Hand-over note: visit to a firm that leases machining centres

They build their own machining centres, lease them to job shops and get them back after years of three-shift use. They want an AC servo motor with holding brake and encoder for the feed axes, 3,000 a year. Today a failed axis stops a machine for a day. One fitter should be able to change the motor alone, and their workshop should be able to change the encoder without disturbing a bearing.

Ratings: 17.7 Nm at stall, 16 Nm continuous at 3,000 rpm (5 kW), 52 Nm for 200 ms, 4,200 rpm top speed. The inverter gives 420 V, 8.5 A continuous and 27.6 A for 200 ms. The brake must hold 40 Nm with the power off, since some axes are vertical; the control has 24 V for it. The control reads 2,048 sine periods a turn from a 5 V encoder, and needs a winding temperature signal.

Mounting is fixed: IEC flange FF165 on a 155 mm square pad, spigot 130 j6 x 3.5, four M10 screws put in from the motor's side. Shaft end 32 k6 x 58, keyless, M12 centre thread. It carries a pulley or coupling of up to 3 kg and a belt pull of 1,000 N at mid-length, in any attitude. Bearings should last 30,000 h at 3,000 rpm.

The bay is 175 wide, centred on the shaft. It allows 330 behind the flange face and 135 above the shaft axis, before the machine's plugs go on. Their cables end in M23 x 1 plugs, six-pole and seventeen-pole, and arrive from the rear or either side. Mass: 25 kg at most.

Coolant mist and chips, 40 °C air, IP64. No fan and no coolant line.

Works cost should stay under EUR 900.

We have our own machining, pressing, winding, welding and painting, and regular outside suppliers for castings, forgings, extrusions, mouldings, sintered parts, plating, cut sheet, springs and circuit boards.

The designer's answer:

**Getting 17.7 Nm out of 8.5 A**

The ratings fix the active part first. A stator bore of 92 and a stack of 90 need a shear stress in the air gap of 17.7 / (2π x 0.046² x 0.09) = 15 kPa at stall and 43 kPa at 52 Nm. That is reasonable for a motor that cools through its skin.

I take eight poles in twelve teeth, with one coil on each tooth. The alternative is a distributed winding. Its coils would span a pole, π x 110 / 8 = 43 mm, where a tooth coil spans about 20. That adds at least 46 mm to a turn of 240 and nearly a fifth to its resistance, and the heads would cross. Tooth coils can also be needle wound in the closed stack, which helps the cost.

Each coil has 148 turns of 0.6 mm wire, four coils in parallel to a phase. The torque is 1.5 x 4 pole pairs x 148 turns x 1.66 mWb x 12 A peak = 17.7 Nm. That flux is 1.42 T in a tooth 13 wide and 90 long, which leaves room for the load's own field. Cold copper loss is 3 x 8.5² x 0.55 ohm = 120 W.

The sheets are M400-50A, 0.5 thick, 180 to a stack, from a progressive die. A 0.35 mm grade would save an estimated 45 W of iron loss at 3,000 rpm, but needs 257 sheets of dearer strip. The cost aim decides for 0.5.

The rotor carries 24 magnets in three rows. Eight poles and twelve teeth cog 24 times a turn, every 15 degrees, so I turn each row 5 degrees from the last. At 4,200 rpm a 21 g magnet pulls outward with 0.021 x 0.043 x 440² = 175 N, or 0.2 MPa on its glue. An aramid band backs that up and leaves 0.7 mm of running clearance.

**The casing and its corners**

Housing, shields and cover weigh about 5 kg in aluminium. In iron they would weigh 8 kg more and take the motor past 25 kg. A cast housing would need a large core and a mould. An extrusion needs a cheap die, a saw cut and one boring, so the housing is 6063, 192 long, with a channel at each corner.

The channel floor lies 76 from the axis and the M10 screws lie at 82.5. That leaves 6.5 mm, and a hexagon head needs 8. Near the flange I therefore mill the corners down to 70, ramping out by 70 mm behind the face. The wall over the brake room is then 4 mm, and 3.2 at the O-ring's lead-in.

The stator is held by its shrink fit alone, 0.25 on 140. In the widest H7 bore, with the housing at 125 °C and the core at 135, 0.06 is left. That strains the 6 mm wall to 30 MPa, presses with 2.6 MPa and holds about 700 Nm at a friction of 0.1.

Both shields are A356, gravity die cast, because their thick bearing hubs must be sound when bored. The thin encoder cover is pressure die cast in A380.

**Which bearing stays put**

The encoder bears only 0.5 mm of end float. The aluminium outgrows the shaft by about 178 x 11.4e-6 x 100 = 0.2 mm between the bearings. So the rear bearing, a 6205 beside the encoder, is fixed between a shoulder and a screwed retainer. The front 6207 floats against a wave spring, 170 N/mm x 1.6 mm = 272 N. An aluminium seat would open around a floating ring when hot and let it creep, so the front ring runs in a steel bush. At 125 °C the bush's own 0.1 press is used up in the widest H6 bore, so the front shield must be shown to stay cooler or the press raised.

Belt pull puts 1,000 x 226.5 / 178 = 1,270 N on the front bearing; with rotor and pulley, 1,340 N. Life is (25,500 / 1,340)³ million turns, or 38,000 h at 3,000 rpm. The rear bearing is worst off with the shaft up, when some 85 N of weight adds to the spring's thrust. Its equivalent load is then about 780 N, and its life (14,000 / 780)³ million turns, or 32,000 h.

**A brake that must not cross the encoder**

Behind the rear bearing, a brake 128 across would need a far larger cover and would put the encoder some 45 mm further from its bearing. I put it behind the front bearing, on six M5 screws through the front shield. The holding torque then goes straight to the machine: 51 Nm / 0.045 / 6 = 190 N a screw. The price is a pair of leads that must pass the stator.

Nine springs of 145 N press an armature on a disc with two linings: 9 x 145 x 2 x 0.4 x 0.0485 = 51 Nm. Hot, at a friction of 0.35 and after 0.19 mm of wear, it is 42 Nm. Three ground sleeves set the 0.2 mm air gap and take the armature's torque. They are stainless, so they neither carry flux nor need a coat that would spoil their length. The disc floats on a splined hub, so both linings share the load. The magnet must beat 1,370 N with the springs pressed in; I estimate 1,950 N at 140 °C and 21.6 V.

Armature and counterplate are laser cut from S235. Their working faces are ground and their holes drilled in any case, so a press tool would save little at 3,000 a year.

**Leads, sockets and seals**

A straight socket has only 57 mm above the body, and an M23 plug alone takes most of that before its cable bends. Bought angled sockets end at most 120.5 above the axis. They swivel by hand through 270 degrees, which covers the rear and both sides.

Three phase leads drop from the power socket to a plug on a ring-shaped board that joins the 24 coil ends in star. The brake's pair lies sleeved in a notch down the back of the stator. It ends in a funnelled socket, which the brake's own plug enters as the front shield goes home on its dowel. A thermistor on a winding head sends its double-insulated leads through the rear shield to the encoder cable.

O-rings seal both shields, the cover and both sockets, and bonded washers seal the brake screws. The shaft seal is FKM and lies 1 mm behind the shoulder, so a pulley drawn home runs clear.

**Putting it together, and taking the encoder out**

The wound, impregnated stator drops into the housing at 180 °C, with 0.27 of play, against a shoulder. The power socket goes on next and is plugged in at the open rear end. The brake, held open with 24 V so that its disc centres, slides over the hub. The front bearing and shield follow, and this whole rotor goes in from the front. The rear shield, with its bearing already clamped, is pressed on by the inner ring. The encoder, its cover and the signal socket follow.

To change the encoder, the workshop takes out four cover screws, pulls two plugs, peels the thermistor's socket off the encoder, frees the coupling, undoes one M5 x 50 screw and breaks the taper loose. The cable has a spare turn, so the cover comes off first. No bearing moves. The control must then learn the rotor's angle anew.

**Against the brief**

The bay's guard and the prop for vertical axes, both named below, hang on the firm's machine and are not in the model that follows; the motor must not be released without them, nor without the brake trial in the control.

- Torque of 17.7, 16 and 52 Nm within the inverter's current: to be tested. I estimate 53 Nm at 27.6 A, hot. Neither torque sum has a real margin, so the magnets' tolerance must be worked in first.
- Speed: at 3,000 rpm the winding makes about 378 V, under the 420. Even unloaded, the inverter must weaken the field above some 3,300 rpm, and the drop under load takes part of the margin, so both speeds are to be tested. Should the inverter drop out at 4,200 rpm, the winding makes 378 x 1.4 x √2 = 750 V peak; the firm must confirm that its inverter bears that.
- Heat without fan: to be tested, and the main doubt. I expect 310 W of loss at rated load. The skin sheds 0.165 m² x 15.5 x 85 K = 220 W, and 90 W must leave through the flange. Nothing is left for the guard's share, so the pad must take more, which the firm must confirm, or the housing needs ribs. The skin reaches 125 °C, so it carries a warning label. A perforated guard must also be screwed over the bay, to come off only when the control reads a cool winding; it costs some cooling, so the heat test must run with it on.
- Guard over the hot skin: missed so far. The firm must first give the edges round its bay and the places for screws. Then the guard's holes must be worked out, to keep fingers off and let the skin's 220 W through.
- Brake, 40 Nm: 42 Nm hot and worn, on the lining's specified friction. The margin is thin, and 5% less spring force takes it all, so the springs' tolerance and loss when hot must be worked out; to be tested. Wear allowance is only 0.19 mm. The motor's manual therefore sets a trial for the control of a vertical axis. Before each shift, with the machine's doors shut, it loads the closed brake to 40 Nm, the axis's own weight counted, for 200 ms at most; that takes up to 27.6 x 40 / 53 = 21 A. If the shaft turns by more than a degree, the control lowers the axis to rest and bars it.
- Bearing life: not shown yet. I get 32,000 h at the rear bearing with the shaft up, which is a thin margin over 30,000: some 10 N more spring thrust cancels it. The life must be worked out with the spring's tolerance; grease life to be tested.
- Mounting and shaft end: met, with 11 mm holes on 165, spigot 130 x 3.5, and a keyless end 32 x 58 with M12 thread.
- Bay: met. The motor reaches 298 behind the face with the signal socket turned rearward, 120.5 above the axis, and 79.6 to the side at the nameplate screws, where 330, 135 and 87.5 are free.
- Mass: met, 20.5 kg of 25.
- Cables, encoder signal and temperature signal: met by the bought units: M23 x 1 with 6 and 17 pins, 2,048 lines at 5 V, a thermistor. The encoder's heat limit isn't shown to hold beside a 125 °C skin; its temperature must be worked out.
- Encoder change: met. Motor change by one fitter: missed so far on a vertical axis. It must first rest on a prop, as its brake leaves with the motor, and the prop's length and strength must be worked out from the axis's weight and travel, which the firm must give. The change itself is the guard, four screws, two plugs and the pulley or coupling; to be tested.
- IP64: to be tested.
- Works cost: not costed; it must be, against the EUR 900, before release. The extruded housing, 0.5 mm sheet and needle-wound coils serve it.

Two more points. Slot liners and dividers are aramid-faced polyester and the wedges aramid board, all good for the 155 °C of class F. PET would be cheaper, but it ages quickly above about 130 °C, while the core alone reaches 135 and the control trips at 150. All three still need an ageing test. The outer rims of the shields, housing and nameplate are rounded by 0.3, and deburring breaks their other square edges by 0.2 to 0.5.

design.py (build123d, millimetres) builds the pieces and their assembly, and ends with product, the parts list, where each made piece names the folder of its shop programs. Its other words: bodies: what moves as one, the first standing still; joins: how the copies of a body hold; joints: a tree, each at 0 in the pose drawn; after: joints that move first; holds_by: the pair that keeps a setting, or hand, or load; flexible: thin and springy; stops: copies that meet at the end of a range; springs: their two ends; cables: drawn only; order: each copy with the way it comes from, and how far; show: about six seconds of the product at work; stands: false if it is held, hung or bolted down; mounted: what a wall, door or bench holds; part_of: the larger machine; in_place: wound, tied or threaded where it sits; yearly: how many are made in a year; spec: the ratings, loads, sizes and flows of such a product; drives: what moves each axis; tools: tool points with their payload. Part 1 of 2:

FILE: design.py
"""AC servo motor, 155 frame: 8 poles, 17.7 N m at stall, 3,000 rpm, with holding brake and encoder."""
from math import acos, atan, cos, degrees, radians, sin, sqrt, tan

from build123d import *


# Pieces are drawn with z along the shaft and y up; stations (_Z) count from the flange face toward the shaft end.

# Fits and threads
SLIP = 0.07  # play of a spigot in its register
SHRINK = 0.04  # interference of hub, rings and rotor core: over twice IT6, and steel on steel, which heat doesn't slacken
BEARING_FIT = 0.01  # k5 journals
LEAD_IN = 0.5
EDGE_BREAK = 0.3  # on outer rims; deburring breaks the other edges by 0.2 to 0.5
RING_MOUTH, RING_LEAD = 1.6, 2  # a bore that takes an O-ring opens by so much, over so long
PITCH = {2: 0.4, 3: 0.5, 4: 0.7, 5: 0.8, 12: 1.75}
CLEAR = {2: 2.4, 3: 3.4, 4: 4.5, 5: 5.5}
RUN_OUT = 2  # pitches drilled past a blind thread
DRILL_POINT = 140

# Front shield: flange to IEC 60072 FF165
FRAME = 155
HALF = FRAME / 2
FLANGE_T, FLANGE_R = 13, 12
MOUNT_PCD, MOUNT_D = 165, 11
SPIGOT_D, SPIGOT_H = 130, 3.5
DISH_D, DISH_FLOOR_D = 110, 105
DISH_Z = -1  # floor and seal lie behind the shaft's shoulder, so that a hub drawn home runs clear
NOTCH_AT, NOTCH_W, NOTCH_DEPTH = (32, 72.5), 11, 7
SEAL_D, SEAL_W, SEAL_STOP_D = 52, 7, 46
SEAL_PRESS, LIP_GRIP = 0.2, 0.6  # oversize of the seal's rubber case, undersize of its lips
BRAKE_PCD, CBORE_D, CBORE_DEPTH = 90, 10, 8.5
SEAL_WASHER = (9, 5.7, 1)  # outside, bore and thickness, under each brake screw
FRONT_HUB_D, FRONT_HUB_Z = 104, -26.5
SPRING_SEAT_Z, SPRING_SEAT_D = -9, 73
BUSH_D, BUSH_Z, BUSH_PRESS = 78, -10.5, 0.1  # steel seat of the floating bearing, in an H6 bore: still 0.02 tight at 100 C
REGISTER_H, REGISTER_WALL = 7, 6
DOWEL_D, DOWEL_L, DOWEL_DEPTH = 4, 12, 7
FRONT_DOWEL, REAR_DOWEL = (-24, -72.5), (24, -72.5)

# Housing
HOUSING_Z = -205  # the seam with the rear shield
FLAT_HALF, CHANNEL_FLOOR, CHANNEL_R, EDGE_R = 47, 76, 3.5, 1
RELIEF_HALF, RELIEF_FLOOR, RELIEF_STEP = 37, 70, 1
RELIEF_R = 6.5  # inside corners left by a long 12 mm cutter
RAMP_Z = (-36, -70)
BRAKE_ROOM_D, BRAKE_ROOM_Z = 132, -58
STATOR_STOP_D, REAR_BORE_D = 137, 141
BLANK_AT = (-67, -151)  # x and z of a spare tapped hole with its blanking screw

# Rear shield
REAR_Z = -214
REAR_BEVEL_D, REAR_BEVEL = 168, 45
REAR_SCREW_AT, REAR_CBORE_DEPTH = (40.5, 66.5), 5.5
REAR_HUB_D, REAR_STOP_D, LEAD_FLOOR_Z = 80, 45, -202
ENCODER_SEAT_D, ENCODER_FLOOR_Z = 65, -210  # takes the 64.8 expanding coupling
COVER_SPIGOT_D, COVER_SPIGOT_Z = 80, -223
SENSOR_WAY_AT, SENSOR_WAY_D = (0, 34.6), 6.5  # passes the thermistor's plug
EARTH_AT, EARTH_TURN, EARTH_WASHER = (-44, 22), -30, (9, 4.3, 0.5)

# Encoder cover
COVER_Z, COVER_WALL, COVER_DRAFT = -276, 3, 1
COVER_HALF, COVER_RIB_W, COVER_BARREL_D = 45, 44, 89
COVER_FOOT, COVER_FOOT_T, COVER_SCREW_PITCH, COVER_BORE_Z = 93, 5, 76, -224
BOSS_W, BOSS_DEPTH, BOSS_L = 8, 11, 30  # inner ribs that keep the socket's screw holes blind

# Angled M23 sockets: x, y, z of the seat, and the barrel's bearing from the shaft end
POWER_AT, POWER_BEARING = (26, HALF, -184), 185
SIGNAL_AT, SIGNAL_BEARING = (-7, 43, -260), 92
SWIVEL, SIGNAL_SEAT_L = 270, 34
SOCKET_PLATE, SOCKET_PLATE_T, SOCKET_PITCH = 28, 3.5, 22.6
SOCKET_D, SOCKET_H, BARREL_H = 26, 43, 29
BARREL_D, SOCKET_THREAD, SOCKET_THREAD_L = 25, 23, 16
POWER_REACH, SIGNAL_REACH = 40, 36  # from the swivel to the barrel's mouth
CAP_D, CAP_L, CAP_DEPTH = 26, 16, 14
SOCKET_WAY_D, SOCKET_TAIL = 18, 2
NECK_D, NECK_H = 20, 14

# Nameplate and labels
PLATE_Z, PLATE_SIZE, PLATE_PITCH, PLATE_T, PLATE_R = -119, (79, 57), (73, 51), 0.5, 2
LABEL_T = 0.2
HOT_LABEL_Z, HOT_LABEL_R = -137, 15
SHAFT_LABEL_AT, SHAFT_LABEL_D = (-14.5, 37.5), 16

# Bearings: bore, outside, width, over the inner ring; stations of their rear faces
FRONT_BEARING, FRONT_BEARING_Z = (35, 72, 17, 47), -28  # 6207, floating
REAR_BEARING, REAR_BEARING_Z = (25, 52, 15, 33.6), -205  # 6205, fixed
RETAINER_D, RETAINER_T, RETAINER_PCD, RETAINER_NIP = 66, 5, 59, 0.2  # the nip outlasts the ring's 0.12 width tolerance
RETAINER_PILOT_D, RETAINER_PILOT_H = RETAINER_D + 0.3, 2
RETAINER_Z = REAR_BEARING_Z + REAR_BEARING[2]
RETAINER_SEAT_Z = RETAINER_Z - RETAINER_NIP
REAR_HUB_Z = RETAINER_SEAT_Z + RETAINER_PILOT_H
WAVE_SPRING, WAVE_FREE = (62, 71, 0.8), 3.6  # bore, outside, strip; 170 N/mm, so 275 N as fitted and 240 N when hot
CIRCLIP_GROOVE_D, CIRCLIP_T, CIRCLIP_GROOVE_W = 23.9, 1.2, 1.3  # DIN 471 25

# Stator: 12 needle-wound tooth coils, four in parallel to a phase: 17.7 N m at 8.5 A and 53 N m at 27.6 A when hot
STACK_Z, STACK_L, SHEET_T = -83, 90, 0.5
STACK_END_Z, STACK_MID_Z, SHEETS = STACK_Z - STACK_L, STACK_Z - STACK_L / 2, round(STACK_L / SHEET_T)
STATOR_D, STATOR_BORE = 140, 92
STATOR_SHRINK = 0.25  # in the widest H7 bore it is still 0.06 tight with the housing at 125 C and the core at 135 C
TEETH, TOOTH_W = 12, 13
SLOT_FROM, SLOT_TO, SLOT_MOUTH, SLOT_R, TIP_R = 48, 63, 3.5, 1, 0.5
HALF_PITCH = 180 / TEETH
TURNS, WIRE_D, NEEDLE_LANE = 148, 0.6, 2.5  # a 2 mm needle runs down the lane; copper fills 45% of the lined slot beside it
LEAD_NOTCH_W, LEAD_NOTCH_DEPTH = 5, 4
# The liner folds under the tooth tips, where the wedge laps it by 4 a side, and it stands CREEPAGE past each end of the stack.
LINER_T, WEDGE_W, WEDGE_T, CREEPAGE = 0.25, 11.5, 0.8, 3
LINER_L, WEDGE_FROM = STACK_L + 2 * CREEPAGE, SLOT_FROM + LINER_T
DIVIDER_W, DIVIDER_H, DIVIDER_L, DIVIDER_T = NEEDLE_LANE - 0.04, 13.5, 104, 0.25  # folded double, between the two phases in each slot
INSULATOR_T, INSULATOR_H, INSULATOR_D = 2, 12.5, STATOR_D - 2 * LEAD_NOTCH_DEPTH
BAR_R, HORN_H = 0.6, 9
BAR_T = CREEPAGE + BAR_R
COIL_FROM, COIL_TO, HEAD_T = 49, 60.8, 7.2
BOARD_D, BOARD_BORE, BOARD_T, PAD_R = 131, 87, 1.6, 54.5
BOARD_Z = STACK_END_Z - INSULATOR_H - BOARD_T
COIL_PAD_OFFSET, COIL_PAD_D, PHASE_PAD_D = 5, 1.15, 2.15  # degrees from the tooth; holes
PHASE_PADS = {"U": 330, "V": 300, "W": 270}

# Rotor: three rows of magnets, staggered against cogging; 45 kg cm2 with the brake disc
POLES, ROWS, STAGGER = 8, 3, 5
CORE_FLAT, CORE_STOP_D = 41, 89.4
WINDOW_FROM, WINDOW_TO, WINDOW_W = 25.5, 38, 16
MAGNET_W, MAGNET_T, MAGNET_GAP, BAND_T = 29, 4, 0.2, 0.3
ROW_L = STACK_L / ROWS
BALANCE_D, BALANCE_T = 66, 4

# Shaft: end 32 k6 x 58 to IEC 60072, centre hole DIN 332 M12
END_D, END_L, END_THREAD, END_THREAD_L = 32, 58, 12, 28
CENTRE_D, CENTRE_ANGLE = 13.5, 60
SHOULDER_D, SEAT_D, COLLAR_D, REAR_SHOULDER_D = 41, 42, 48, 31
COLLAR_Z, SEAT_END_Z, TAIL_Z = -76, -178, -210
TAPER_D, TAPER_L, TAPER_DEPTH, TAPER, TAIL_THREAD_L = 9.25, 10, 11, 0.1, 25  # the encoder's 1:10 taper
KEY_W, KEY_H, KEY_L, KEY_DEPTH, KEY_Z = 8, 7, 14, 4, -68.5

# Spring-applied brake, rated 40 N m: 9 x 145 N on two linings at radius 48.5 hold 51 N m at friction 0.4, and 42 N m worn and hot at 0.35.
# At 140 C and 21.6 V its magnet pulls 1,950 N across the new air gap, and still lifts the armature at 0.39, after 0.19 of wear.
BRAKE_D, BRAKE_BORE, BRAKE_L, BRAKE_PILOT_H = 128, 43, 25, 2
BRAKE_RECESS_D, BRAKE_RECESS_H = 76, 2.5  # clears the front bearing while the brake hangs loose, and leaves it 1 mm to float in
GROOVE_D, GROOVE_DEPTH = (74, 104), 15
AIR_GAP, ARMATURE_T, COUNTER_T, COUNTER_BORE = 0.2, 7.7, 4.8, 84  # the sleeves are ground to suit each pack, for a gap within 0.03
DISC_D, WEB_T, LINING_BORE, LINING_T = 106, 2.5, 88, 1.25
DISC_HUB_D, DISC_HUB_L = 70, 9
SLEEVE_PCD, SLEEVE_D, SLEEVE_BORE = 116, 8, 4.3
SPRING_D, SPRING_WIRE, SPRING_COILS, SPRING_L, SPRING_FREE = 8, 1.6, 7, 18, 22
POCKET_D = SPRING_D + 0.5
SPLINE_MODULE, SPLINE_TEETH, SPLINE_ANGLE, SPLINE_PLAY = 1.5, 40, 20, 0.06  # involute; the play is 0.11 degrees of the shaft
SPLINE_D = SPLINE_MODULE * SPLINE_TEETH
HUB_D, HUB_ROOT_D, HUB_L, HUB_LEAD = SPLINE_D + 2 * SPLINE_MODULE, SPLINE_D - 2.5 * SPLINE_MODULE, 15, 1.5
DISC_BORE, DISC_ROOT_D, DISC_MOUTH = 58, HUB_D + 0.6, HUB_D + 1.6
HUB_BOSS_D, HUB_BOSS_L = 54, 5
BRAKE_WAY_ANGLE, BRAKE_WAY_D, BRAKE_WAY_H = 105, 7, 8
DISC_T = WEB_T + 2 * LINING_T
POLE_Z = FRONT_HUB_Z - BRAKE_L
ARMATURE_Z = POLE_Z - AIR_GAP - ARMATURE_T
DISC_Z = ARMATURE_Z - DISC_T
SLEEVE_L = POLE_Z - DISC_Z

# The brake's plug stands in a slot of its body, and enters a funnelled socket on the stator as the front shield goes home on its dowel.
DOCK_R, DOCK_W, DOCK_T, DOCK_L, DOCK_FOOT, DOCK_FUNNEL = 63.5, 12, 8, 11, 4, 1.2
DOCK_Z = STACK_Z + INSULATOR_H
NOSE_SIZE, NOSE_Z, NOSE_FLOAT = (3.5, 8), DOCK_Z + 4, 1.5
PLUG_SLOT_FLOOR, PLUG_SLOT_L, PLUG_SLOT_R, PLUG_SPIGOT_L = 60, 14, 3.5, 4
PLATE_NOTCH = (16, 58, 2)  # width, floor and corners, in armature and counterplate

# Encoder
ENCODER_D, ENCODER_Z, ENCODER_L, ENCODER_SCREW_Z = 56, -214, 36, -238
ENCODER_SHAFT_D = 14
ENCODER_BACK_Z = ENCODER_Z - ENCODER_L
PLUG_AT, PLUG_SIZE, PLUG_DEPTH = (0, -18), (15, 6), 5
CRIMP_H, CRIMP_REACH = 6, 12  # the cable's crimp sleeve

# Keyed wire connectors: width, height and length of the socket; width and height of the plug
SENSOR_SOCKET_AT, SENSOR_SOCKET_SIZE, SENSOR_PLUG_SIZE = (13, 4), (7, 6, 10), (5, 2.5)  # on the encoder's back
PHASE_SOCKET_SIZE, PHASE_PLUG_SIZE, PHASE_PITCH = (16, 8, 16), (13, 4.4), 4.2  # on the star board
RELEASE_SOCKET_SIZE, RELEASE_PLUG_SIZE = (8, 4, 10), (5.4, 2)  # the brake's supply, on the rear insulator's collar

# Thermistor: on a winding head, its insulated leads in a second sleeve all the way to the encoder's room
SENSOR_R, SENSOR_ANGLE, SENSOR_D, SENSOR_L, SLEEVING_T = COIL_FROM + 2, 105, 3.2, 8, 0.5
SLEEVING_AT, SLEEVING_END_Z = SENSOR_WAY_AT[1], COVER_SPIGOT_Z - 1.5

# O-rings: cord, and depth and width of the groove
SHIELD_RING, COVER_RING = (2, 1.55, 2.8), (1.5, 1.15, 2.2)
FRONT_RING_Z, REAR_RING_Z, COVER_RING_Z = -FLANGE_T - REGISTER_H / 2, HOUSING_Z + REGISTER_H / 2, REAR_Z - 4


def polar(r, angle):
    return r * cos(radians(angle)), r * sin(radians(angle))


def turned_by(point, angle):
    c, s = polar(1, angle)
    return point[0] * c - point[1] * s, point[0] * s + point[1] * c


def bolt_circle(d, count, start=0):
    return [polar(d / 2, start + 360 * k / count) for k in range(count)]


def corners(w, h):
    return [(w / 2, h / 2), (-w / 2, h / 2), (-w / 2, -h / 2), (w / 2, -h / 2)]


def two_a_side(point):
    return [turned_by((side * point[0], point[1]), angle) for angle in range(0, 360, 90) for side in (1, -1)]


def outward(r, angle, z):
    """A plane at radius r that looks away from the axis."""
    return Plane((*polar(r, angle), z), z_dir=(*polar(1, angle), 0))


MOUNT_HOLES = bolt_circle(MOUNT_PCD, 4, 45)
FLANGE_SCREWS, REAR_SCREWS = two_a_side(NOTCH_AT), two_a_side(REAR_SCREW_AT)
BRAKE_SCREWS, SLEEVES = bolt_circle(BRAKE_PCD, 6, 30), bolt_circle(SLEEVE_PCD, 3, 30)
SPRINGS = [place for k, place in enumerate(bolt_circle(SLEEVE_PCD, 12, 30)) if k % 4]
RETAINER_SCREWS = bolt_circle(RETAINER_PCD, 4, 45)
COVER_SCREWS = corners(COVER_SCREW_PITCH, COVER_SCREW_PITCH)
SOCKET_SCREWS, PLATE_SCREWS = corners(SOCKET_PITCH, SOCKET_PITCH), corners(*PLATE_PITCH)
SLOT_ANGLES = [2 * HALF_PITCH * k for k in range(TEETH)]
TOOTH_ANGLES = [angle + HALF_PITCH for angle in SLOT_ANGLES]
POWER_SEAT = Plane(POWER_AT, x_dir=(0, 0, 1), z_dir=(0, 1, 0))
SIGNAL_SEAT = Plane(SIGNAL_AT, x_dir=(0, 0, 1), z_dir=(0, 1, 0))
PLATE_SEAT = Plane((-HALF, 0, PLATE_Z), x_dir=(0, 0, 1), z_dir=(-1, 0, 0))
BLANK_SEAT = Plane((BLANK_AT[0], FLAT_HALF, BLANK_AT[1]), x_dir=(0, 0, 1), z_dir=(0, 1, 0))
LABEL_SEAT = Plane((0, HALF, HOT_LABEL_Z), x_dir=(0, 0, 1), z_dir=(0, 1, 0))

# Blind threads: size and depth
SHIELD_THREAD, BRAKE_THREAD, SLEEVE_THREAD, SOCKET_SEAT_THREAD = (5, 16), (5, 7.5), (4, 9), (3, 5.5)
PLATE_THREAD, BLANK_THREAD, COVER_THREAD, EARTH_THREAD = (2, 5), (4, 9.5), (4, 8.5), (4, 8)
SIDE_THREADS = [(POWER_SEAT, SOCKET_SCREWS, SOCKET_SEAT_THREAD), (PLATE_SEAT, PLATE_SCREWS, PLATE_THREAD), (BLANK_SEAT, [(0, 0)], BLANK_THREAD)]


def forward(z):
    """The plane of a face at station z that looks toward the shaft end."""
    return Plane.XY.offset(z)


def half_section(points):
    """A sketch of (diameter, z) points, to be revolved about z."""
    with BuildSketch(Plane.XZ) as sketch:
        Polygon(*[(d / 2, z) for d, z in points], align=None)
    return sketch.sketch


def annulus(outside, bore, z=0):
    with BuildSketch(forward(z)) as sketch:
        Circle(outside / 2)
        Circle(bore / 2, mode=Mode.SUBTRACT)
    return sketch.sketch


def point_length(d):
    return d / 2 / tan(radians(DRILL_POINT / 2))


def blind_hole(d, depth, way=-1):
    """A drilled hole with its point, from z = 0 along way."""
    with BuildPart() as hole:
        revolve(half_section([(0, 0), (d, 0), (d, way * depth), (0, way * (depth + point_length(d)))]), Axis.Z)
    return hole.part


def core_depth(d, depth):
    return depth + RUN_OUT * PITCH[d]


def tapped_hole(d, depth, way=-1):
    """A blind thread with its core hole, from z = 0 along way."""
    core, floor = d - PITCH[d], core_depth(d, depth)
    with BuildPart() as hole:
        steps = [(0, 0), (d, 0), (d, depth), (core, depth), (core, floor), (0, floor + point_length(core))]
        revolve(half_section([(across, way * z) for across, z in steps]), Axis.Z)
    return hole.part


def ring_groove(d, z, ring):
    """The section of an O-ring groove in a spigot of diameter d."""
    _, depth, width = ring
    return half_section([(d, z - width / 2), (d, z + width / 2), (d - 2 * depth, z + width / 2), (d - 2 * depth, z - width / 2)])


def frame_corners(inset=0):
    """(x, y, radius) round the body's square, which has a channel at each corner."""
    half, flat = HALF - inset, FLAT_HALF - inset
    foot = (CHANNEL_FLOOR - inset) * sqrt(2) - flat
    quarter = [(half, flat, EDGE_R), (foot, flat, CHANNEL_R), (flat, foot, CHANNEL_R), (flat, half, EDGE_R)]
    return [(*turned_by(point, angle), point[2]) for angle in range(0, 360, 90) for point in quarter]


def frame_section(z, inset=0):
    with BuildSketch(forward(z)) as sketch:
        Polygon(*[(x, y) for x, y, _ in frame_corners(inset)], align=None)
        fillet(sketch.vertices().sort_by_distance((0, 0, 0))[8:], EDGE_R)
        fillet(sketch.vertices().sort_by_distance((0, 0, 0))[:8], CHANNEL_R)
    return sketch.sketch


def cover_section(z, inset):
    """The cover's barrel with its four flat ribs."""
    across, rib, r = 2 * (COVER_HALF - inset), COVER_RIB_W - 2 * inset, 3 - inset
    with BuildSketch(forward(z)) as sketch:
        Circle(COVER_BARREL_D / 2 - inset)
        RectangleRounded(across, rib, r)
        RectangleRounded(rib, across, r)
        fillet(sketch.vertices().sort_by_distance((0, 0, 0))[:8], 1.5)
    return sketch.sketch


def relief_section(z, flat_half, floor):
    """The room for a mounting screw and its spanner, in one corner."""
    foot, out = floor * sqrt(2) - flat_half, HALF + 5
    with BuildSketch(forward(z)) as sketch:
        Polygon((out, flat_half), (out, out), (flat_half, out), (flat_half, foot), (foot, flat_half), align=None)
        fillet(sketch.vertices().sort_by_distance((0, 0, 0))[:2], RELIEF_R)
    return sketch.sketch


# ---------------------------------------------------------------- casing

def make_front_shield():
    register, seal_z, c = BRAKE_ROOM_D - SLIP, DISH_Z - SEAL_W, LEAD_IN
    register_z = -FLANGE_T - REGISTER_H
    with BuildPart() as shield:
        with BuildSketch():
            RectangleRounded(FRAME, FRAME, FLANGE_R)
        extrude(amount=-FLANGE_T)
        for rim in (0, -1):
            fillet(shield.edges().group_by(Axis.Z)[rim], EDGE_BREAK)
        # centring spigot and the dish inside it
        revolve(half_section([(0, 0), (SPIGOT_D, 0), (SPIGOT_D, SPIGOT_H - c), (SPIGOT_D - 2 * c, SPIGOT_H), (0, SPIGOT_H)]), Axis.Z)
        revolve(half_section([(0, DISH_Z), (DISH_FLOOR_D, DISH_Z), (DISH_D, SPIGOT_H), (0, SPIGOT_H)]), Axis.Z, mode=Mode.SUBTRACT)
        # register for the housing, and the hub that carries bearing and brake
        revolve(half_section([(0, -FLANGE_T), (register, -FLANGE_T), (register, register_z + c), (register - 2 * c, register_z),
                              (FRONT_HUB_D - SLIP, register_z), (FRONT_HUB_D - SLIP, FRONT_HUB_Z + c),
                              (FRONT_HUB_D - SLIP - 2 * c, FRONT_HUB_Z), (0, FRONT_HUB_Z)]), Axis.Z)
        revolve(ring_groove(BRAKE_ROOM_D, FRONT_RING_Z, SHIELD_RING), Axis.Z, mode=Mode.SUBTRACT)
        # seats of the shaft seal, the wave spring and the bearing's bush
        revolve(half_section([(0, DISH_Z), (SEAL_D + 2 * c, DISH_Z), (SEAL_D, DISH_Z - c), (SEAL_D, seal_z), (SEAL_STOP_D, seal_z),
                              (SEAL_STOP_D, SPRING_SEAT_Z), (SPRING_SEAT_D, SPRING_SEAT_Z), (SPRING_SEAT_D, BUSH_Z), (BUSH_D, BUSH_Z),
                              (BUSH_D, FRONT_HUB_Z + c), (BUSH_D + 2 * c, FRONT_HUB_Z), (0, FRONT_HUB_Z)]), Axis.Z, mode=Mode.SUBTRACT)
        # edge notches for the housing screws
        with BuildSketch():
            with PolarLocations(0, 4):
                with Locations(*[(side * NOTCH_AT[0], NOTCH_AT[1] + NOTCH_W / 2) for side in (1, -1)]):
                    SlotCenterToCenter(NOTCH_W, NOTCH_W, rotation=90)
        extrude(amount=-NOTCH_DEPTH, mode=Mode.SUBTRACT)
        with Locations(*FLANGE_SCREWS):
            Hole(CLEAR[5] / 2)
        with Locations(*MOUNT_HOLES):
            Hole(MOUNT_D / 2)
        with Locations(*BRAKE_SCREWS):
            CounterBoreHole(CLEAR[5] / 2, CBORE_D / 2, CBORE_DEPTH)
        with Locations((*FRONT_DOWEL, -FLANGE_T)):
            add(blind_hole(DOWEL_D, DOWEL_DEPTH, 1), mode=Mode.SUBTRACT)
    return shield.part


BUSH_L = BUSH_Z - FRONT_HUB_Z


def make_bearing_bush():
    """Its bore is finished to H6 after it is shrunk in, in one clamping with the spigot"""
    outside, bore, c = BUSH_D + BUSH_PRESS, FRONT_BEARING[1], LEAD_IN
    with BuildPart() as bush:
        revolve(half_section([(bore + 2 * c, 0), (outside, 0), (outside, BUSH_L - c), (outside - 2 * c, BUSH_L), (bore, BUSH_L), (bore, c)]), Axis.Z)
    return bush.part


HOUSING_BORE = [(BRAKE_ROOM_D + RING_MOUTH, -FLANGE_T), (BRAKE_ROOM_D, -FLANGE_T - RING_LEAD), (BRAKE_ROOM_D, BRAKE_ROOM_Z),
                (STATOR_STOP_D, BRAKE_ROOM_Z), (STATOR_STOP_D, STACK_Z), (STATOR_D, STACK_Z), (STATOR_D, STACK_END_Z),
                (REAR_BORE_D, STACK_END_Z - 2 * LEAD_IN), (REAR_BORE_D, HOUSING_Z + RING_LEAD), (REAR_BORE_D + RING_MOUTH, HOUSING_Z)]


def make_housing():
    with BuildPart() as relief:
        extrude(relief_section(RAMP_Z[0], RELIEF_HALF, RELIEF_FLOOR), amount=-RAMP_Z[0], dir=(0, 0, 1))
        loft([relief_section(RAMP_Z[0], RELIEF_HALF, RELIEF_FLOOR), relief_section(RAMP_Z[1], FLAT_HALF, CHANNEL_FLOOR - RELIEF_STEP)], ruled=True)
    with BuildPart() as housing:
        extrude(frame_section(HOUSING_Z), amount=-FLANGE_T - HOUSING_Z, dir=(0, 0, 1))
        for rim in (0, -1):
            fillet(housing.edges().group_by(Axis.Z)[rim], EDGE_BREAK)
        with PolarLocations(0, 4):
            add(relief.part, mode=Mode.SUBTRACT)
        # brake room, stator seat with its shoulder, rear register
        revolve(half_section([(0, -FLANGE_T), *HOUSING_BORE, (0, HOUSING_Z)]), Axis.Z, mode=Mode.SUBTRACT)
        for screws, dowel, z, way in ((FLANGE_SCREWS, FRONT_DOWEL, -FLANGE_T, -1), (REAR_SCREWS, REAR_DOWEL, HOUSING_Z, 1)):
            with Locations(*[(x, y, z) for x, y in screws]):
                add(tapped_hole(*SHIELD_THREAD, way), mode=Mode.SUBTRACT)
            with Locations((*dowel, z)):
                add(blind_hole(DOWEL_D, DOWEL_DEPTH, way), mode=Mode.SUBTRACT)
        for seat, screws, thread in SIDE_THREADS:
            with Locations(*[seat.location * Pos(x, y) for x, y in screws]):
                add(tapped_hole(*thread), mode=Mode.SUBTRACT)
        with Locations(POWER_SEAT):
            Hole(SOCKET_WAY_D / 2, HALF / 3)
    return housing.part


def make_rear_shield():
    register, spigot, bore, c = REAR_BORE_D - SLIP, COVER_SPIGOT_D - SLIP, REAR_BEARING[1], LEAD_IN
    register_z, hub_z, seat_z, inside = HOUSING_Z + REGISTER_H, REAR_HUB_Z, RETAINER_SEAT_Z, REAR_BORE_D - 2 * REGISTER_WALL
    run = 10
    with BuildPart() as shield:
        extrude(frame_section(REAR_Z), amount=HOUSING_Z - REAR_Z, dir=(0, 0, 1))
        for rim in (0, -1):
            fillet(shield.edges().group_by(Axis.Z)[rim], EDGE_BREAK)
        # bevelled corners
        revolve(half_section([(REAR_BEVEL_D, REAR_Z), (REAR_BEVEL_D + 2 * run, REAR_Z),
                              (REAR_BEVEL_D + 2 * run, REAR_Z + run * tan(radians(REAR_BEVEL)))]), Axis.Z, mode=Mode.SUBTRACT)
        # register for the housing, floor of the lead room, bearing hub and spigot for the cover
        revolve(half_section([(0, HOUSING_Z), (register, HOUSING_Z), (register, register_z - c), (register - 2 * c, register_z), (inside, register_z),
                              (inside, LEAD_FLOOR_Z), (REAR_HUB_D, LEAD_FLOOR_Z), (REAR_HUB_D, hub_z), (0, hub_z)]), Axis.Z)
        revolve(half_section([(0, REAR_Z), (spigot, REAR_Z), (spigot, COVER_SPIGOT_Z + c), (spigot - 2 * c, COVER_SPIGOT_Z), (0, COVER_SPIGOT_Z)]), Axis.Z)
        revolve(ring_groove(REAR_BORE_D, REAR_RING_Z, SHIELD_RING), Axis.Z, mode=Mode.SUBTRACT)
        revolve(ring_groove(COVER_SPIGOT_D, COVER_RING_Z, COVER_RING), Axis.Z, mode=Mode.SUBTRACT)
        # seats of the retainer, the bearing and the encoder's coupling
        revolve(half_section([(0, hub_z), (RETAINER_PILOT_D + 2 * c, hub_z), (RETAINER_PILOT_D, hub_z - c), (RETAINER_PILOT_D, seat_z),
                              (bore + 2 * c, seat_z), (bore, seat_z - c), (bore, REAR_BEARING_Z), (REAR_STOP_D, REAR_BEARING_Z),
                              (REAR_STOP_D, ENCODER_FLOOR_Z), (ENCODER_SEAT_D, ENCODER_FLOOR_Z), (ENCODER_SEAT_D, COVER_SPIGOT_Z + c),
                              (ENCODER_SEAT_D + 2 * c, COVER_SPIGOT_Z), (0, COVER_SPIGOT_Z)]), Axis.Z, mode=Mode.SUBTRACT)
        with Locations(*[Location((x, y, REAR_Z), (180, 0, 0)) for x, y in REAR_SCREWS]):
            CounterBoreHole(CLEAR[5] / 2, CBORE_D / 2, REAR_CBORE_DEPTH)
        with Locations(*[(x, y, hub_z) for x, y in RETAINER_SCREWS]):
            Hole(CLEAR[3] / 2, hub_z - ENCODER_FLOOR_Z)
        with Locations((*SENSOR_WAY_AT, hub_z)):
            Hole(SENSOR_WAY_D / 2)
        with Locations(*[(x, y, REAR_Z) for x, y in COVER_SCREWS]):
            add(tapped_hole(*COVER_THREAD, 1), mode=Mode.SUBTRACT)
        with Locations((*EARTH_AT, LEAD_FLOOR_Z)):
            add(tapped_hole(*EARTH_THREAD), mode=Mode.SUBTRACT)
        with Locations((*REAR_DOWEL, HOUSING_Z)):
            add(blind_hole(DOWEL_D, DOWEL_DEPTH), mode=Mode.SUBTRACT)
    return shield.part


def cover_room(stock):
    slope, mouth_z, mouth_d, floor_z = tan(radians(COVER_DRAFT)), REAR_Z + stock, COVER_SPIGOT_D - 1, COVER_Z + COVER_WALL
    with BuildPart() as room:
        revolve(half_section([(0, mouth_z), (mouth_d, mouth_z), (mouth_d - 3 * slope * (mouth_z - floor_z), floor_z), (0, floor_z)]), Axis.Z)
        # two ribs under the socket's screws
        with BuildSketch(forward(floor_z)):
            with Locations(*[(SIGNAL_AT[0] + side * SOCKET_PITCH / 2, SIGNAL_AT[1]) for side in (1, -1)]):
                RectangleRounded(BOSS_W, 2 * BOSS_DEPTH, 3)
        extrude(amount=BOSS_L, taper=1.5 * COVER_DRAFT, mode=Mode.SUBTRACT)
        wall = room.faces().sort_by(SortBy.AREA)[-1]
        fillet([edge for edge in wall.edges() if abs(edge.length - BOSS_L) < 1], 0.8)
        fillet(room.faces().sort_by(Axis.Z)[0].edges(), 0.7)
    return room.part


def cover_casting(stock=0):
    """The encoder cover as it leaves the die; stock lies on its sealing face."""
    slope, mouth_z, foot_z = tan(radians(COVER_DRAFT)), REAR_Z + stock, REAR_Z - COVER_FOOT_T
    with BuildPart() as cover:
        loft([cover_section(foot_z, 0), cover_section(COVER_Z, slope * (foot_z - COVER_Z))], ruled=True)
        fillet(cover.edges().group_by(Axis.Z)[0], 1.5)
        # foot with the four screw ears
        with BuildSketch(forward(mouth_z)):
            RectangleRounded(COVER_FOOT, COVER_FOOT, 7)
        extrude(amount=foot_z - mouth_z, taper=2 * COVER_DRAFT)
        fillet(cover.faces().filter_by(Plane.XY).sort_by(Axis.Z)[1].inner_wires()[0].edges(), 1)
        add(cover_room(stock), mode=Mode.SUBTRACT)
    return cover.part


def make_encoder_cover():
    with BuildPart() as cover:
        add(cover_casting())
        revolve(half_section([(0, REAR_Z), (COVER_SPIGOT_D + RING_MOUTH, REAR_Z), (COVER_SPIGOT_D, REAR_Z - RING_LEAD),
                              (COVER_SPIGOT_D, COVER_BORE_Z), (0, COVER_BORE_Z)]), Axis.Z, mode=Mode.SUBTRACT)
        with Locations(*[(x, y, REAR_Z) for x, y in COVER_SCREWS]):
            Hole(CLEAR[4] / 2, COVER_FOOT_T)
        # level seat for the signal socket
        with BuildSketch(SIGNAL_SEAT):
            Rectangle(SIGNAL_SEAT_L, 2 * COVER_HALF)
        extrude(amount=COVER_WALL, mode=Mode.SUBTRACT)
        with Locations(SIGNAL_SEAT):
            Hole(SOCKET_WAY_D / 2, 4 * COVER_WALL)
        with Locations(*[SIGNAL_SEAT.location * Pos(x, y) for x, y in SOCKET_SCREWS]):
            add(tapped_hole(*SOCKET_SEAT_THREAD), mode=Mode.SUBTRACT)
    return cover.part


def make_bearing_retainer():
    with BuildPart() as retainer:
        extrude(annulus(RETAINER_D, REAR_STOP_D), amount=RETAINER_T)
        with Locations(*RETAINER_SCREWS):
            Hole(3 / 2)
    return retainer.part


def make_nameplate():
    with BuildPart() as plate:
        with BuildSketch():
            RectangleRounded(*PLATE_SIZE, PLATE_R)
            with Locations(*PLATE_SCREWS):
                Circle(CLEAR[2] / 2, mode=Mode.SUBTRACT)
        extrude(amount=PLATE_T)
        fillet(plate.faces().sort_by(Axis.Z)[-1].outer_wire().edges(), EDGE_BREAK)
    return plate.part


def make_heat_label():
    with BuildPart() as label:
        with BuildSketch() as outline:
            RegularPolygon(HOT_LABEL_R, 3)
            fillet(outline.vertices(), EDGE_R)
        extrude(amount=LABEL_T)
    return label.part


def make_shaft_label():
    with BuildPart() as label:
        with BuildSketch():
            Circle(SHAFT_LABEL_D / 2)
        extrude(amount=LABEL_T)
    return label.part


# ---------------------------------------------------------------- stator

def slot_half_width(x, inset=0):
    """From a slot's middle to the flank of its tooth, at x from the axis."""
    return x * tan(radians(HALF_PITCH)) - (TOOTH_W / 2 + inset) / cos(radians(HALF_PITCH))


def slot_section(inset=0):
    """A slot with its mouth."""
    start, end = SLOT_FROM + inset, SLOT_TO - inset
    with BuildSketch() as slot:
        Polygon(*[(x, side * slot_half_width(x, inset)) for x, side in ((start, -1), (end, -1), (end, 1), (start, 1))], align=None)
        fillet(slot.vertices().group_by(Axis.X)[-1], SLOT_R - inset)
        fillet(slot.vertices().group_by(Axis.X)[0], TIP_R - inset)
        with Locations((SLOT_FROM, 0)):
            Rectangle(2 * SLOT_MOUTH, SLOT_MOUTH)
    return slot.sketch


def make_stator_lamination():
    slot = slot_section()
    with BuildPart() as sheet:
        with BuildSketch():
            Circle((STATOR_D + STATOR_SHRINK) / 2)
            Circle(STATOR_BORE / 2, mode=Mode.SUBTRACT)
            with PolarLocations(0, TEETH):
                add(slot, mode=Mode.SUBTRACT)
            # notch for the brake leads
            with Locations(Location(polar(STATOR_D / 2, BRAKE_WAY_ANGLE), BRAKE_WAY_ANGLE)):
                RectangleRounded(2 * LEAD_NOTCH_DEPTH, LEAD_NOTCH_W, SLOT_R, mode=Mode.SUBTRACT)
        extrude(amount=SHEET_T)
    return sheet.part


def make_slot_liner():
    outside, inside = slot_section(), slot_section(LINER_T)
    with BuildPart() as liner:
        with BuildSketch():
            add(outside)
            add(inside, mode=Mode.SUBTRACT)
        extrude(amount=LINER_L / 2, both=True)
    return liner.part


def make_slot_wedge():
    with BuildPart() as wedge:
        with BuildSketch():
            RectangleRounded(WEDGE_W, LINER_L, TIP_R)
        extrude(amount=WEDGE_T)
    return wedge.part


def make_phase_divider():
    """The fold lies at the origin, and a leg against each coil."""
    with BuildPart() as divider:
        with BuildSketch():
            with Locations((-DIVIDER_H, 0)):
                SlotOverall(2 * DIVIDER_H, DIVIDER_W)
                SlotOverall(2 * (DIVIDER_H - DIVIDER_T), DIVIDER_W - 2 * DIVIDER_T, mode=Mode.SUBTRACT)
            Rectangle(2 * DIVIDER_H, 2 * DIVIDER_W, mode=Mode.INTERSECT)
        extrude(amount=DIVIDER_L / 2, both=True)
    return divider.part


def make_end_insulator():
    collar_bore, lean, horn_t = INSULATOR_D - 2 * INSULATOR_T, 0.3, 1.8
    horn_at, bar_to = COIL_FROM - BAR_R - horn_t / 2, (INSULATOR_D - INSULATOR_T) / 2
    with BuildPart() as insulator:
        # collar: fences the winding heads and carries the star board
        revolve(half_section([(collar_bore, 0), (INSULATOR_D, 0), (INSULATOR_D - lean, INSULATOR_H), (collar_bore + lean, INSULATOR_H)]), Axis.Z)
        # a bar over each tooth's whole width backs the liners' ends, and the wire bends beyond them
        with BuildSketch():
            with PolarLocations((horn_at + bar_to) / 2, TEETH, HALF_PITCH):
                Rectangle(bar_to - horn_at, TOOTH_W)
        extrude(amount=BAR_T, taper=1)
        fillet(insulator.edges().filter_by(GeomType.LINE).filter_by_position(Axis.Z, BAR_T - lean, BAR_T + lean).filter_by(lambda edge: edge.length > TOOTH_W), BAR_R)
        # horns keep the wire out of the bore
        with BuildSketch():
            with PolarLocations(horn_at, TEETH, HALF_PITCH):
                Rectangle(horn_t, TOOTH_W - 3 * BAR_R)
        extrude(amount=HORN_H, taper=1)
    return insulator.part


def coil_build(x):
    """The winding's thickness on a tooth's flank, at x from the axis."""
    return x * tan(radians(HALF_PITCH)) - NEEDLE_LANE / 2 / cos(radians(HALF_PITCH)) - TOOTH_W / 2 - LINER_T


HEAD_SLOPE = (HEAD_T - coil_build(COIL_FROM)) / (COIL_TO - COIL_FROM)


def head_build(x):
    """The winding's thickness on a tooth's end."""
    return HEAD_T - HEAD_SLOPE * (COIL_TO - x)


def make_coil():
    w, l, lane = TOOTH_W + 2 * LINER_T, STACK_L + 2 * BAR_T, NEEDLE_LANE / 2
    low, high = WEDGE_FROM + WEDGE_T, COIL_FROM + 3
    bed = [(low, -lane), (low, -slot_half_width(low, 2 * LINER_T)), (high, -slot_half_width(high, 2 * LINER_T)), (high, -2 * lane)]
    with BuildPart() as coil:
        for x in (COIL_FROM, COIL_TO):
            with BuildSketch(Plane.YZ.offset(x)):
                RectangleRounded(w + 2 * coil_build(x), l + 2 * head_build(x), head_build(x) + BAR_R)
        loft(ruled=True)
        with BuildSketch(Plane.YZ):
            RectangleRounded(w, l, BAR_R)
        extrude(amount=SLOT_TO, mode=Mode.SUBTRACT)
        # in the slots the turns fill down to the wedges
        with BuildSketch():
            Polygon(*[turned_by(point, HALF_PITCH) for point in bed], align=None)
            mirror(about=Plane.XZ)
        extrude(amount=STACK_L / 2, both=True)
    return coil.part


COIL_PADS = [angle + side * COIL_PAD_OFFSET for angle in TOOTH_ANGLES for side in (-1, 1)]


def make_star_board():
    with BuildPart() as board:
        extrude(annulus(BOARD_D, BOARD_BORE), amount=BOARD_T)
        with Locations(*[polar(PAD_R, angle) for angle in COIL_PADS]):
            Hole(COIL_PAD_D / 2)
        with Locations(*[polar(PAD_R, angle) for angle in PHASE_PADS.values()]):
            Hole(PHASE_PAD_D / 2)
    return board.part


# ---------------------------------------------------------------- rotor

def shaft_outline(stock=0):
    """(diameter, z) from the shaft end to the tail; stock lies on the ground diameters."""
    end, seat, c = END_D + BEARING_FIT + stock, SEAT_D + SHRINK + stock, LEAD_IN + stock / 2
    front, rear = FRONT_BEARING[0] + BEARING_FIT + stock, REAR_BEARING[0] + BEARING_FIT + stock
    hub_z, ring_z, nose = COLLAR_Z + HUB_L - stock, STACK_Z + BALANCE_T, c + LEAD_IN
    return [(end - 2 * nose, END_L), (end, END_L - nose), (end, 0), (front - 2 * c, 0), (front, -2 * c), (front, FRONT_BEARING_Z),
            (SHOULDER_D, FRONT_BEARING_Z), (SHOULDER_D, hub_z + 2 * c), (seat, hub_z), (seat, COLLAR_Z), (COLLAR_D, COLLAR_Z),
            (COLLAR_D, ring_z), (seat, ring_z), (seat, SEAT_END_Z + 2 * c), (seat - 2 * c, SEAT_END_Z), (REAR_SHOULDER_D, SEAT_END_Z),
            (REAR_SHOULDER_D, RETAINER_Z), (rear, RETAINER_Z), (rear, TAIL_Z + c), (rear - 2 * c, TAIL_Z)]


def make_shaft():
    centre_depth = CENTRE_D / 2 / tan(radians(CENTRE_ANGLE / 2))
    with BuildPart() as shaft:
        revolve(half_section([(0, END_L), *shaft_outline(), (0, TAIL_Z)]), Axis.Z)
        extrude(annulus(REAR_SHOULDER_D, CIRCLIP_GROOVE_D, REAR_BEARING_Z), amount=-CIRCLIP_GROOVE_W, mode=Mode.SUBTRACT)
        with Locations((0, 0, END_L)):
            add(tapped_hole(END_THREAD, END_THREAD_L), mode=Mode.SUBTRACT)
        revolve(half_section([(0, END_L), (CENTRE_D, END_L), (0, END_L - centre_depth)]), Axis.Z, mode=Mode.SUBTRACT)
        # taper socket and draw thread for the encoder
        revolve(half_section([(0, TAIL_Z), (TAPER_D, TAIL_Z), (TAPER_D - TAPER * TAPER_DEPTH, TAIL_Z + TAPER_DEPTH), (0, TAIL_Z + TAPER_DEPTH)]), Axis.Z, mode=Mode.SUBTRACT)
        with Locations((0, 0, TAIL_Z)):
            add(tapped_hole(5, TAIL_THREAD_L, 1), mode=Mode.SUBTRACT)
        # seat of the key that backs up the brake hub's shrink fit
        with BuildSketch(Plane.YZ.offset(SEAT_D / 2 - KEY_DEPTH)):
            with Locations((0, KEY_Z)):
                SlotOverall(KEY_L, KEY_W, rotation=90)
        extrude(amount=KEY_H, mode=Mode.SUBTRACT)
    return shaft.part


WINDOW = [(WINDOW_FROM, -WINDOW_W / 2), (WINDOW_TO, 0), (WINDOW_FROM, WINDOW_W / 2)]
WINDOW_R = 2


def make_rotor_lamination():
    with BuildSketch() as window:
        Polygon(*WINDOW, align=None)
        fillet(window.vertices(), WINDOW_R)
    with BuildPart() as sheet:
        with BuildSketch():
            Circle(CORE_STOP_D / 2)
            Circle(SEAT_D / 2, mode=Mode.SUBTRACT)
            # a flat bed for each magnet, with a stop left standing between neighbours
            with PolarLocations(CORE_FLAT + MAGNET_T, POLES):
                Rectangle(2 * MAGNET_T, MAGNET_W + MAGNET_GAP, mode=Mode.SUBTRACT)
            with PolarLocations(0, POLES):
                add(window.sketch, mode=Mode.SUBTRACT)
        extrude(amount=SHEET_T)
    return sheet.part


def make_magnet():
    with BuildPart() as magnet:
        with BuildSketch():
            Circle(CORE_FLAT + MAGNET_T)
            with Locations((CORE_FLAT + MAGNET_T, 0)):
                Rectangle(2 * MAGNET_T, MAGNET_W, mode=Mode.INTERSECT)
        extrude(amount=(ROW_L - MAGNET_GAP) / 2, both=True)
    return magnet.part


def make_rotor_band():
    over_magnets = 2 * (CORE_FLAT + MAGNET_T)
    with BuildPart() as band:
        extrude(annulus(over_magnets + 2 * BAND_T, over_magnets), amount=STACK_L)
    return band.part


def make_balance_ring():
    with BuildPart() as ring:
        extrude(annulus(BALANCE_D, SEAT_D), amount=BALANCE_T)
        chamfer(ring.edges().group_by(Axis.Z)[-1], LEAD_IN)
    return ring.part


# ---------------------------------------------------------------- brake

def rim_notch(w, floor, r):
    """A notch in the brake's rim, in line with its plug."""
    with BuildSketch() as notch:
        with Locations(Location(polar(floor + w / 2, BRAKE_WAY_ANGLE), BRAKE_WAY_ANGLE)):
            RectangleRounded(w, w, r)
    return notch.sketch


def make_brake_body():
    top, c = BRAKE_L + BRAKE_PILOT_H, LEAD_IN
    with BuildPart() as body:
        revolve(half_section([(BRAKE_BORE, 0), (BRAKE_D, 0), (BRAKE_D, top), (FRONT_HUB_D + 2 * c, top), (FRONT_HUB_D, top - c),
                              (FRONT_HUB_D, BRAKE_L), (BRAKE_RECESS_D, BRAKE_L), (BRAKE_RECESS_D, BRAKE_L - BRAKE_RECESS_H),
                              (BRAKE_BORE, BRAKE_L - BRAKE_RECESS_H)]), Axis.Z)
        extrude(annulus(GROOVE_D[1], GROOVE_D[0]), amount=GROOVE_DEPTH, mode=Mode.SUBTRACT)
        with Locations(*SPRINGS):
            Hole(POCKET_D / 2, SPRING_L - AIR_GAP)
        with Locations(*SLEEVES):
            add(tapped_hole(*SLEEVE_THREAD, 1), mode=Mode.SUBTRACT)
        # the core holes of the brake screws open into the coil's groove
        with Locations(*[(x, y, BRAKE_L) for x, y in BRAKE_SCREWS]):
            Hole(BRAKE_THREAD[0] / 2, BRAKE_THREAD[1])
            Hole((5 - PITCH[5]) / 2)
        # slot of the plug, and the way of the coil's leads to it
        extrude(rim_notch(DOCK_W, PLUG_SLOT_FLOOR, PLUG_SLOT_R), amount=PLUG_SLOT_L, mode=Mode.SUBTRACT)
        with BuildSketch(outward(BRAKE_D / 2, BRAKE_WAY_ANGLE, BRAKE_WAY_H)):
            Circle(BRAKE_WAY_D / 2)
        extrude(amount=(GROOVE_D[1] - BRAKE_D) / 2 - 1, mode=Mode.SUBTRACT)
    return body.part


def make_brake_coil():
    with BuildPart() as coil:
        extrude(annulus(GROOVE_D[1] - 0.4, GROOVE_D[0] + 0.4, 0.5), amount=GROOVE_DEPTH - 0.5)
    return coil.part


GUIDE_HOLE_D, ARMATURE_BORE, SINK_D = SLEEVE_D + 0.2, BRAKE_BORE + 1, 9


def make_armature():
    with BuildPart() as armature:
        extrude(annulus(BRAKE_D, ARMATURE_BORE), amount=ARMATURE_T)
        extrude(rim_notch(*PLATE_NOTCH), amount=ARMATURE_T, mode=Mode.SUBTRACT)
        with Locations(*SLEEVES):
            Hole(GUIDE_HOLE_D / 2)
    return armature.part


def spline_teeth(root_d, tip_d, play=0):
    """For each tooth of the hub's spline: root, pitch point and tip of one flank, then back down the other."""
    base_d = SPLINE_D * cos(radians(SPLINE_ANGLE))

    def involute(d):
        pressure = acos(min(base_d / d, 1))
        return degrees(tan(pressure) - pressure)

    flank = [(d / 2, 90 / SPLINE_TEETH - degrees(play / SPLINE_D) + involute(SPLINE_D) - involute(d)) for d in (root_d, SPLINE_D, tip_d)]
    tooth = [(r, -half) for r, half in flank] + flank[::-1]
    return [[polar(r, half + 360 * k / SPLINE_TEETH) for r, half in tooth] for k in range(SPLINE_TEETH)]

def spline_section(root_d, tip_d, play=0, z=0):
    teeth = spline_teeth(root_d, tip_d, play)
    with BuildSketch(forward(z)) as sketch:
        with BuildLine():
            for tooth, following in zip(teeth, teeth[1:] + teeth[:1]):
                ThreePointArc(*tooth[:3])
                Line(*tooth[2:4])
                ThreePointArc(*tooth[3:])
                Line(tooth[-1], following[0])
        make_face()
    return sketch.sketch


def make_friction_disc():
    """The carrier of the two linings; z = 0 is the front of its web."""
    with BuildPart() as disc:
        extrude(annulus(DISC_D, DISC_BORE), amount=-WEB_T)
        extrude(annulus(DISC_HUB_D, DISC_BORE), amount=-DISC_HUB_L)
        # lead-in for the hub, and the spline
        revolve(half_section([(DISC_BORE, -DISC_HUB_L), (DISC_MOUTH, -DISC_HUB_L), (DISC_BORE, HUB_LEAD - DISC_HUB_L)]), Axis.Z, mode=Mode.SUBTRACT)
        extrude(spline_section(DISC_BORE - 2 * LEAD_IN, DISC_ROOT_D), amount=-DISC_HUB_L, mode=Mode.SUBTRACT)
    return disc.part


def make_counterplate():
    with BuildPart() as plate:
        extrude(annulus(BRAKE_D, COUNTER_BORE), amount=COUNTER_T)
        extrude(rim_notch(*PLATE_NOTCH), amount=COUNTER_T, mode=Mode.SUBTRACT)
        with Locations(*[Location((x, y, 0), (180, 0, 0)) for x, y in SLEEVES]):
            CounterSinkHole(CLEAR[4] / 2, SINK_D / 2, counter_sink_angle=90)
    return plate.part


def make_guide_sleeve():
    with BuildPart() as sleeve:
        extrude(annulus(SLEEVE_D, SLEEVE_BORE), amount=SLEEVE_L)
    return sleeve.part


def make_brake_spring():
    with BuildPart() as spring:
        extrude(annulus(SPRING_D, SPRING_D - 2 * SPRING_WIRE), amount=SPRING_L)
    return spring.part


KEYWAY_TO = SEAT_D / 2 - KEY_DEPTH + KEY_H + 0.3


def make_brake_hub():
    c = LEAD_IN
    with BuildPart() as hub:
        revolve(half_section([(SEAT_D + 2 * c, 0), (HUB_BOSS_D, 0), (HUB_BOSS_D, HUB_BOSS_L), (HUB_D, HUB_BOSS_L), (HUB_D, HUB_L - HUB_LEAD),
                              (HUB_D - 2 * HUB_LEAD, HUB_L), (SEAT_D, HUB_L), (SEAT_D, c)]), Axis.Z)
        extrude(spline_section(HUB_ROOT_D, HUB_D + 2 * c, SPLINE_PLAY), amount=HUB_L, mode=Mode.INTERSECT)
        with BuildSketch():
            Rectangle(KEYWAY_TO, KEY_W, align=(Align.MIN, Align.CENTER))
        extrude(amount=HUB_L, mode=Mode.SUBTRACT)
    return hub.part


# ---------------------------------------------------------------- bought parts

def make_inner_ring(bore, outside, width, over):
    with BuildPart() as ring:
        extrude(annulus(over, bore), amount=width)
        chamfer(ring.edges().filter_by(GeomType.CIRCLE).group_by(SortBy.RADIUS)[0], LEAD_IN)
    return ring.part


def make_outer_ring(bore, outside, width, over):
    """With the balls and the two recessed seals."""
    with BuildPart() as ring:
        extrude(annulus(outside, over + 0.4), amount=width)
        chamfer(ring.edges().filter_by(GeomType.CIRCLE).group_by(SortBy.RADIUS)[-1], LEAD_IN)
        for z in (0, width):
            extrude(annulus(outside - (over - bore), bore, z), amount=0.4, both=True, mode=Mode.SUBTRACT)
    return ring.part


def make_shaft_seal():
    case, lip, w = SEAL_D + SEAL_PRESS, FRONT_BEARING[0] - LIP_GRIP, SEAL_W
    with BuildPart() as seal:
        revolve(half_section([(case, -w), (case, -0.4), (SEAL_D - 0.8, 0), (48.5, 0), (48, -0.8), (45.5, -0.8), (45, 0), (42.5, 0), (42, -0.8),
                              (39, -0.8), (lip, -1.8), (lip, -2.3), (37, -3.2), (lip, -5), (lip, -5.5), (39, -6), (40, -2.5), (48, -2.5), (48.5, -w)]), Axis.Z)
    return seal.part


def make_o_ring(bore, cord):
    with BuildPart() as ring:
        Torus((bore + cord) / 2, cord / 2)
    return ring.part


def make_wave_spring():
    """Four waves, drawn 0.1 into the shield and the bearing that they press on."""
    (bore, outside, t), waves, bite = WAVE_SPRING, 4, 0.1
    rise = FRONT_BEARING_Z + FRONT_BEARING[2] - SPRING_SEAT_Z
    swing = (-rise + 2 * bite - t) / 2
    with BuildPart() as spring:
        for start in (0, 180):
            rims = [Edge.make_spline([Vector(*polar(d / 2, a), (rise - t) / 2 + swing * cos(radians(waves * a))) for a in range(start, start + 181, 9)],
                                     [Vector(*polar(1, start + 90)), Vector(*polar(1, start + 270))]) for d in (bore, outside)]
            add(Solid.extrude(Face.make_surface_from_curves(*rims), (0, 0, t)))
    return spring.part


def make_circlip():
    with BuildPart() as clip:
        with BuildSketch():
            with Locations((0, -0.6)):
                Circle(CIRCLIP_GROOVE_D / 2 + 2.4)
            with Locations((0, 14)):
                RectangleRounded(11, 5, 2)
                Rectangle(2, 8, mode=Mode.SUBTRACT)
            with Locations((3.2, 14.2), (-3.2, 14.2)):
                Circle(1, mode=Mode.SUBTRACT)
            Circle(CIRCLIP_GROOVE_D / 2, mode=Mode.SUBTRACT)
        extrude(amount=CIRCLIP_T)
    return clip.part


def make_key():
    with BuildPart() as key:
        with BuildSketch(Plane.YZ):
            SlotOverall(KEY_L, KEY_W, rotation=90)
        extrude(amount=KEY_H)
    return key.part


def make_ring(outside, bore, length):
    """A washer or a lining."""
    with BuildPart() as ring:
        extrude(annulus(outside, bore), amount=length)
    return ring.part


def head_z(r):
    """The station of the rear winding head's crown."""
    return STACK_END_Z - BAR_T - head_build(r)


def sleeving_path():
    """From the thermistor along the winding head, inward, and back through the rear shield."""
    z = head_z(SENSOR_R) - SENSOR_D / 2 - 0.05
    start, heading = Vector(*turned_by((SENSOR_R, -SENSOR_L / 2), SENSOR_ANGLE), z), Vector(*polar(1, SENSOR_ANGLE - 90))
    bend = -start.X / (1 + heading.Y)
    knee = Vector(0, start.Y - bend * heading.X, z)
    heel = Vector(0, SLEEVING_AT, z - knee.Y + SLEEVING_AT)
    return [Edge.make_tangent_arc(start, heading, knee), Edge.make_tangent_arc(knee, (0, -1, 0), heel), Edge.make_line(heel, (0, SLEEVING_AT, SLEEVING_END_Z))]


def make_sensor_sleeving():
    path = Wire(sleeving_path())
    with BuildPart() as sleeving:
        with BuildSketch(Plane(path @ 0, z_dir=path % 0)):
            Circle(SENSOR_D / 2)
            Circle(SENSOR_D / 2 - SLEEVING_T, mode=Mode.SUBTRACT)
        sweep(path=path)
    return sleeving.part


NOTCH_SLEEVING, NOTCH_SLEEVING_Z = (4.4, 2.4), (STACK_END_Z - INSULATOR_H + RELEASE_SOCKET_SIZE[2], DOCK_Z - DOCK_FOOT)  # as flattened
NOTCH_SLEEVING_R = (INSULATOR_D + NOTCH_SLEEVING[1]) / 2


def make_notch_sleeving():
    (w, h), wall, r = NOTCH_SLEEVING, 0.35, 0.9
    with BuildPart() as sleeving:
        with BuildSketch():
            RectangleRounded(h, w, r)
            RectangleRounded(h - 2 * wall, w - 2 * wall, r - wall, mode=Mode.SUBTRACT)
        extrude(amount=NOTCH_SLEEVING_Z[1] - NOTCH_SLEEVING_Z[0])
    return sleeving.part


def make_dowel(d, length):
    with BuildPart() as pin:
        Cylinder(d / 2, length, align=(Align.CENTER, Align.CENTER, Align.MIN))
        chamfer(pin.edges().filter_by(GeomType.CIRCLE), 0.4)
    return pin.part


def shank(d, length):
    return [(d, 0.12 * d - length), (0.76 * d, -length), (0, -length)]


def make_cap_screw(d, length):
    """ISO 4762."""
    head, key = {3: (5.5, 2.5), 4: (7, 3), 5: (8.5, 4)}[d]
    with BuildPart() as screw:
        revolve(half_section([(0, d), (0.9 * head, d), (head, 0.9 * d), (head, 0), (d, 0), *shank(d, length)]), Axis.Z)
        with BuildSketch(forward(d)):
            RegularPolygon(key / 2, 6, major_radius=False)
        extrude(amount=-0.55 * d, mode=Mode.SUBTRACT)
    return screw.part


def make_pan_screw(d, length):
    """ISO 7045."""
    head, high = {2: (4, 1.6), 3: (5.6, 2.4), 4: (8, 3.1)}[d]
    with BuildPart() as screw:
        revolve(half_section([(0, high), (head, high), (head, 0), (d, 0), *shank(d, length)]), Axis.Z)
        fillet(screw.edges().filter_by(GeomType.CIRCLE).sort_by(Axis.Z)[-1], 0.6 * high)
        with BuildSketch(forward(high)):
            Rectangle(head / 2, d / 5)
            Rectangle(d / 5, head / 2)
        extrude(amount=-0.6 * high, mode=Mode.SUBTRACT)
    return screw.part


def make_button_screw():
    """ISO 7380 M4 x 8."""
    with BuildPart() as screw:
        revolve(half_section([(0, 2.2), (7.6, 2.2), (7.6, 0), (4, 0), *shank(4, 8)]), Axis.Z)
        fillet(screw.edges().filter_by(GeomType.CIRCLE).sort_by(Axis.Z)[-1], 2)
        with BuildSketch(forward(2.2)):
            RegularPolygon(2.5 / 2, 6, major_radius=False)
        extrude(amount=-1.3, mode=Mode.SUBTRACT)
    return screw.part


def make_sunk_screw():
    """ISO 10642 M4 x 25."""
    with BuildPart() as screw:
        revolve(half_section([(0, 0), (SINK_D, 0), (4, (4 - SINK_D) / 2), *shank(4, 25)]), Axis.Z)
        with BuildSketch():
            RegularPolygon(2.5 / 2, 6, major_radius=False)
        extrude(amount=-1.8, mode=Mode.SUBTRACT)
    return screw.part
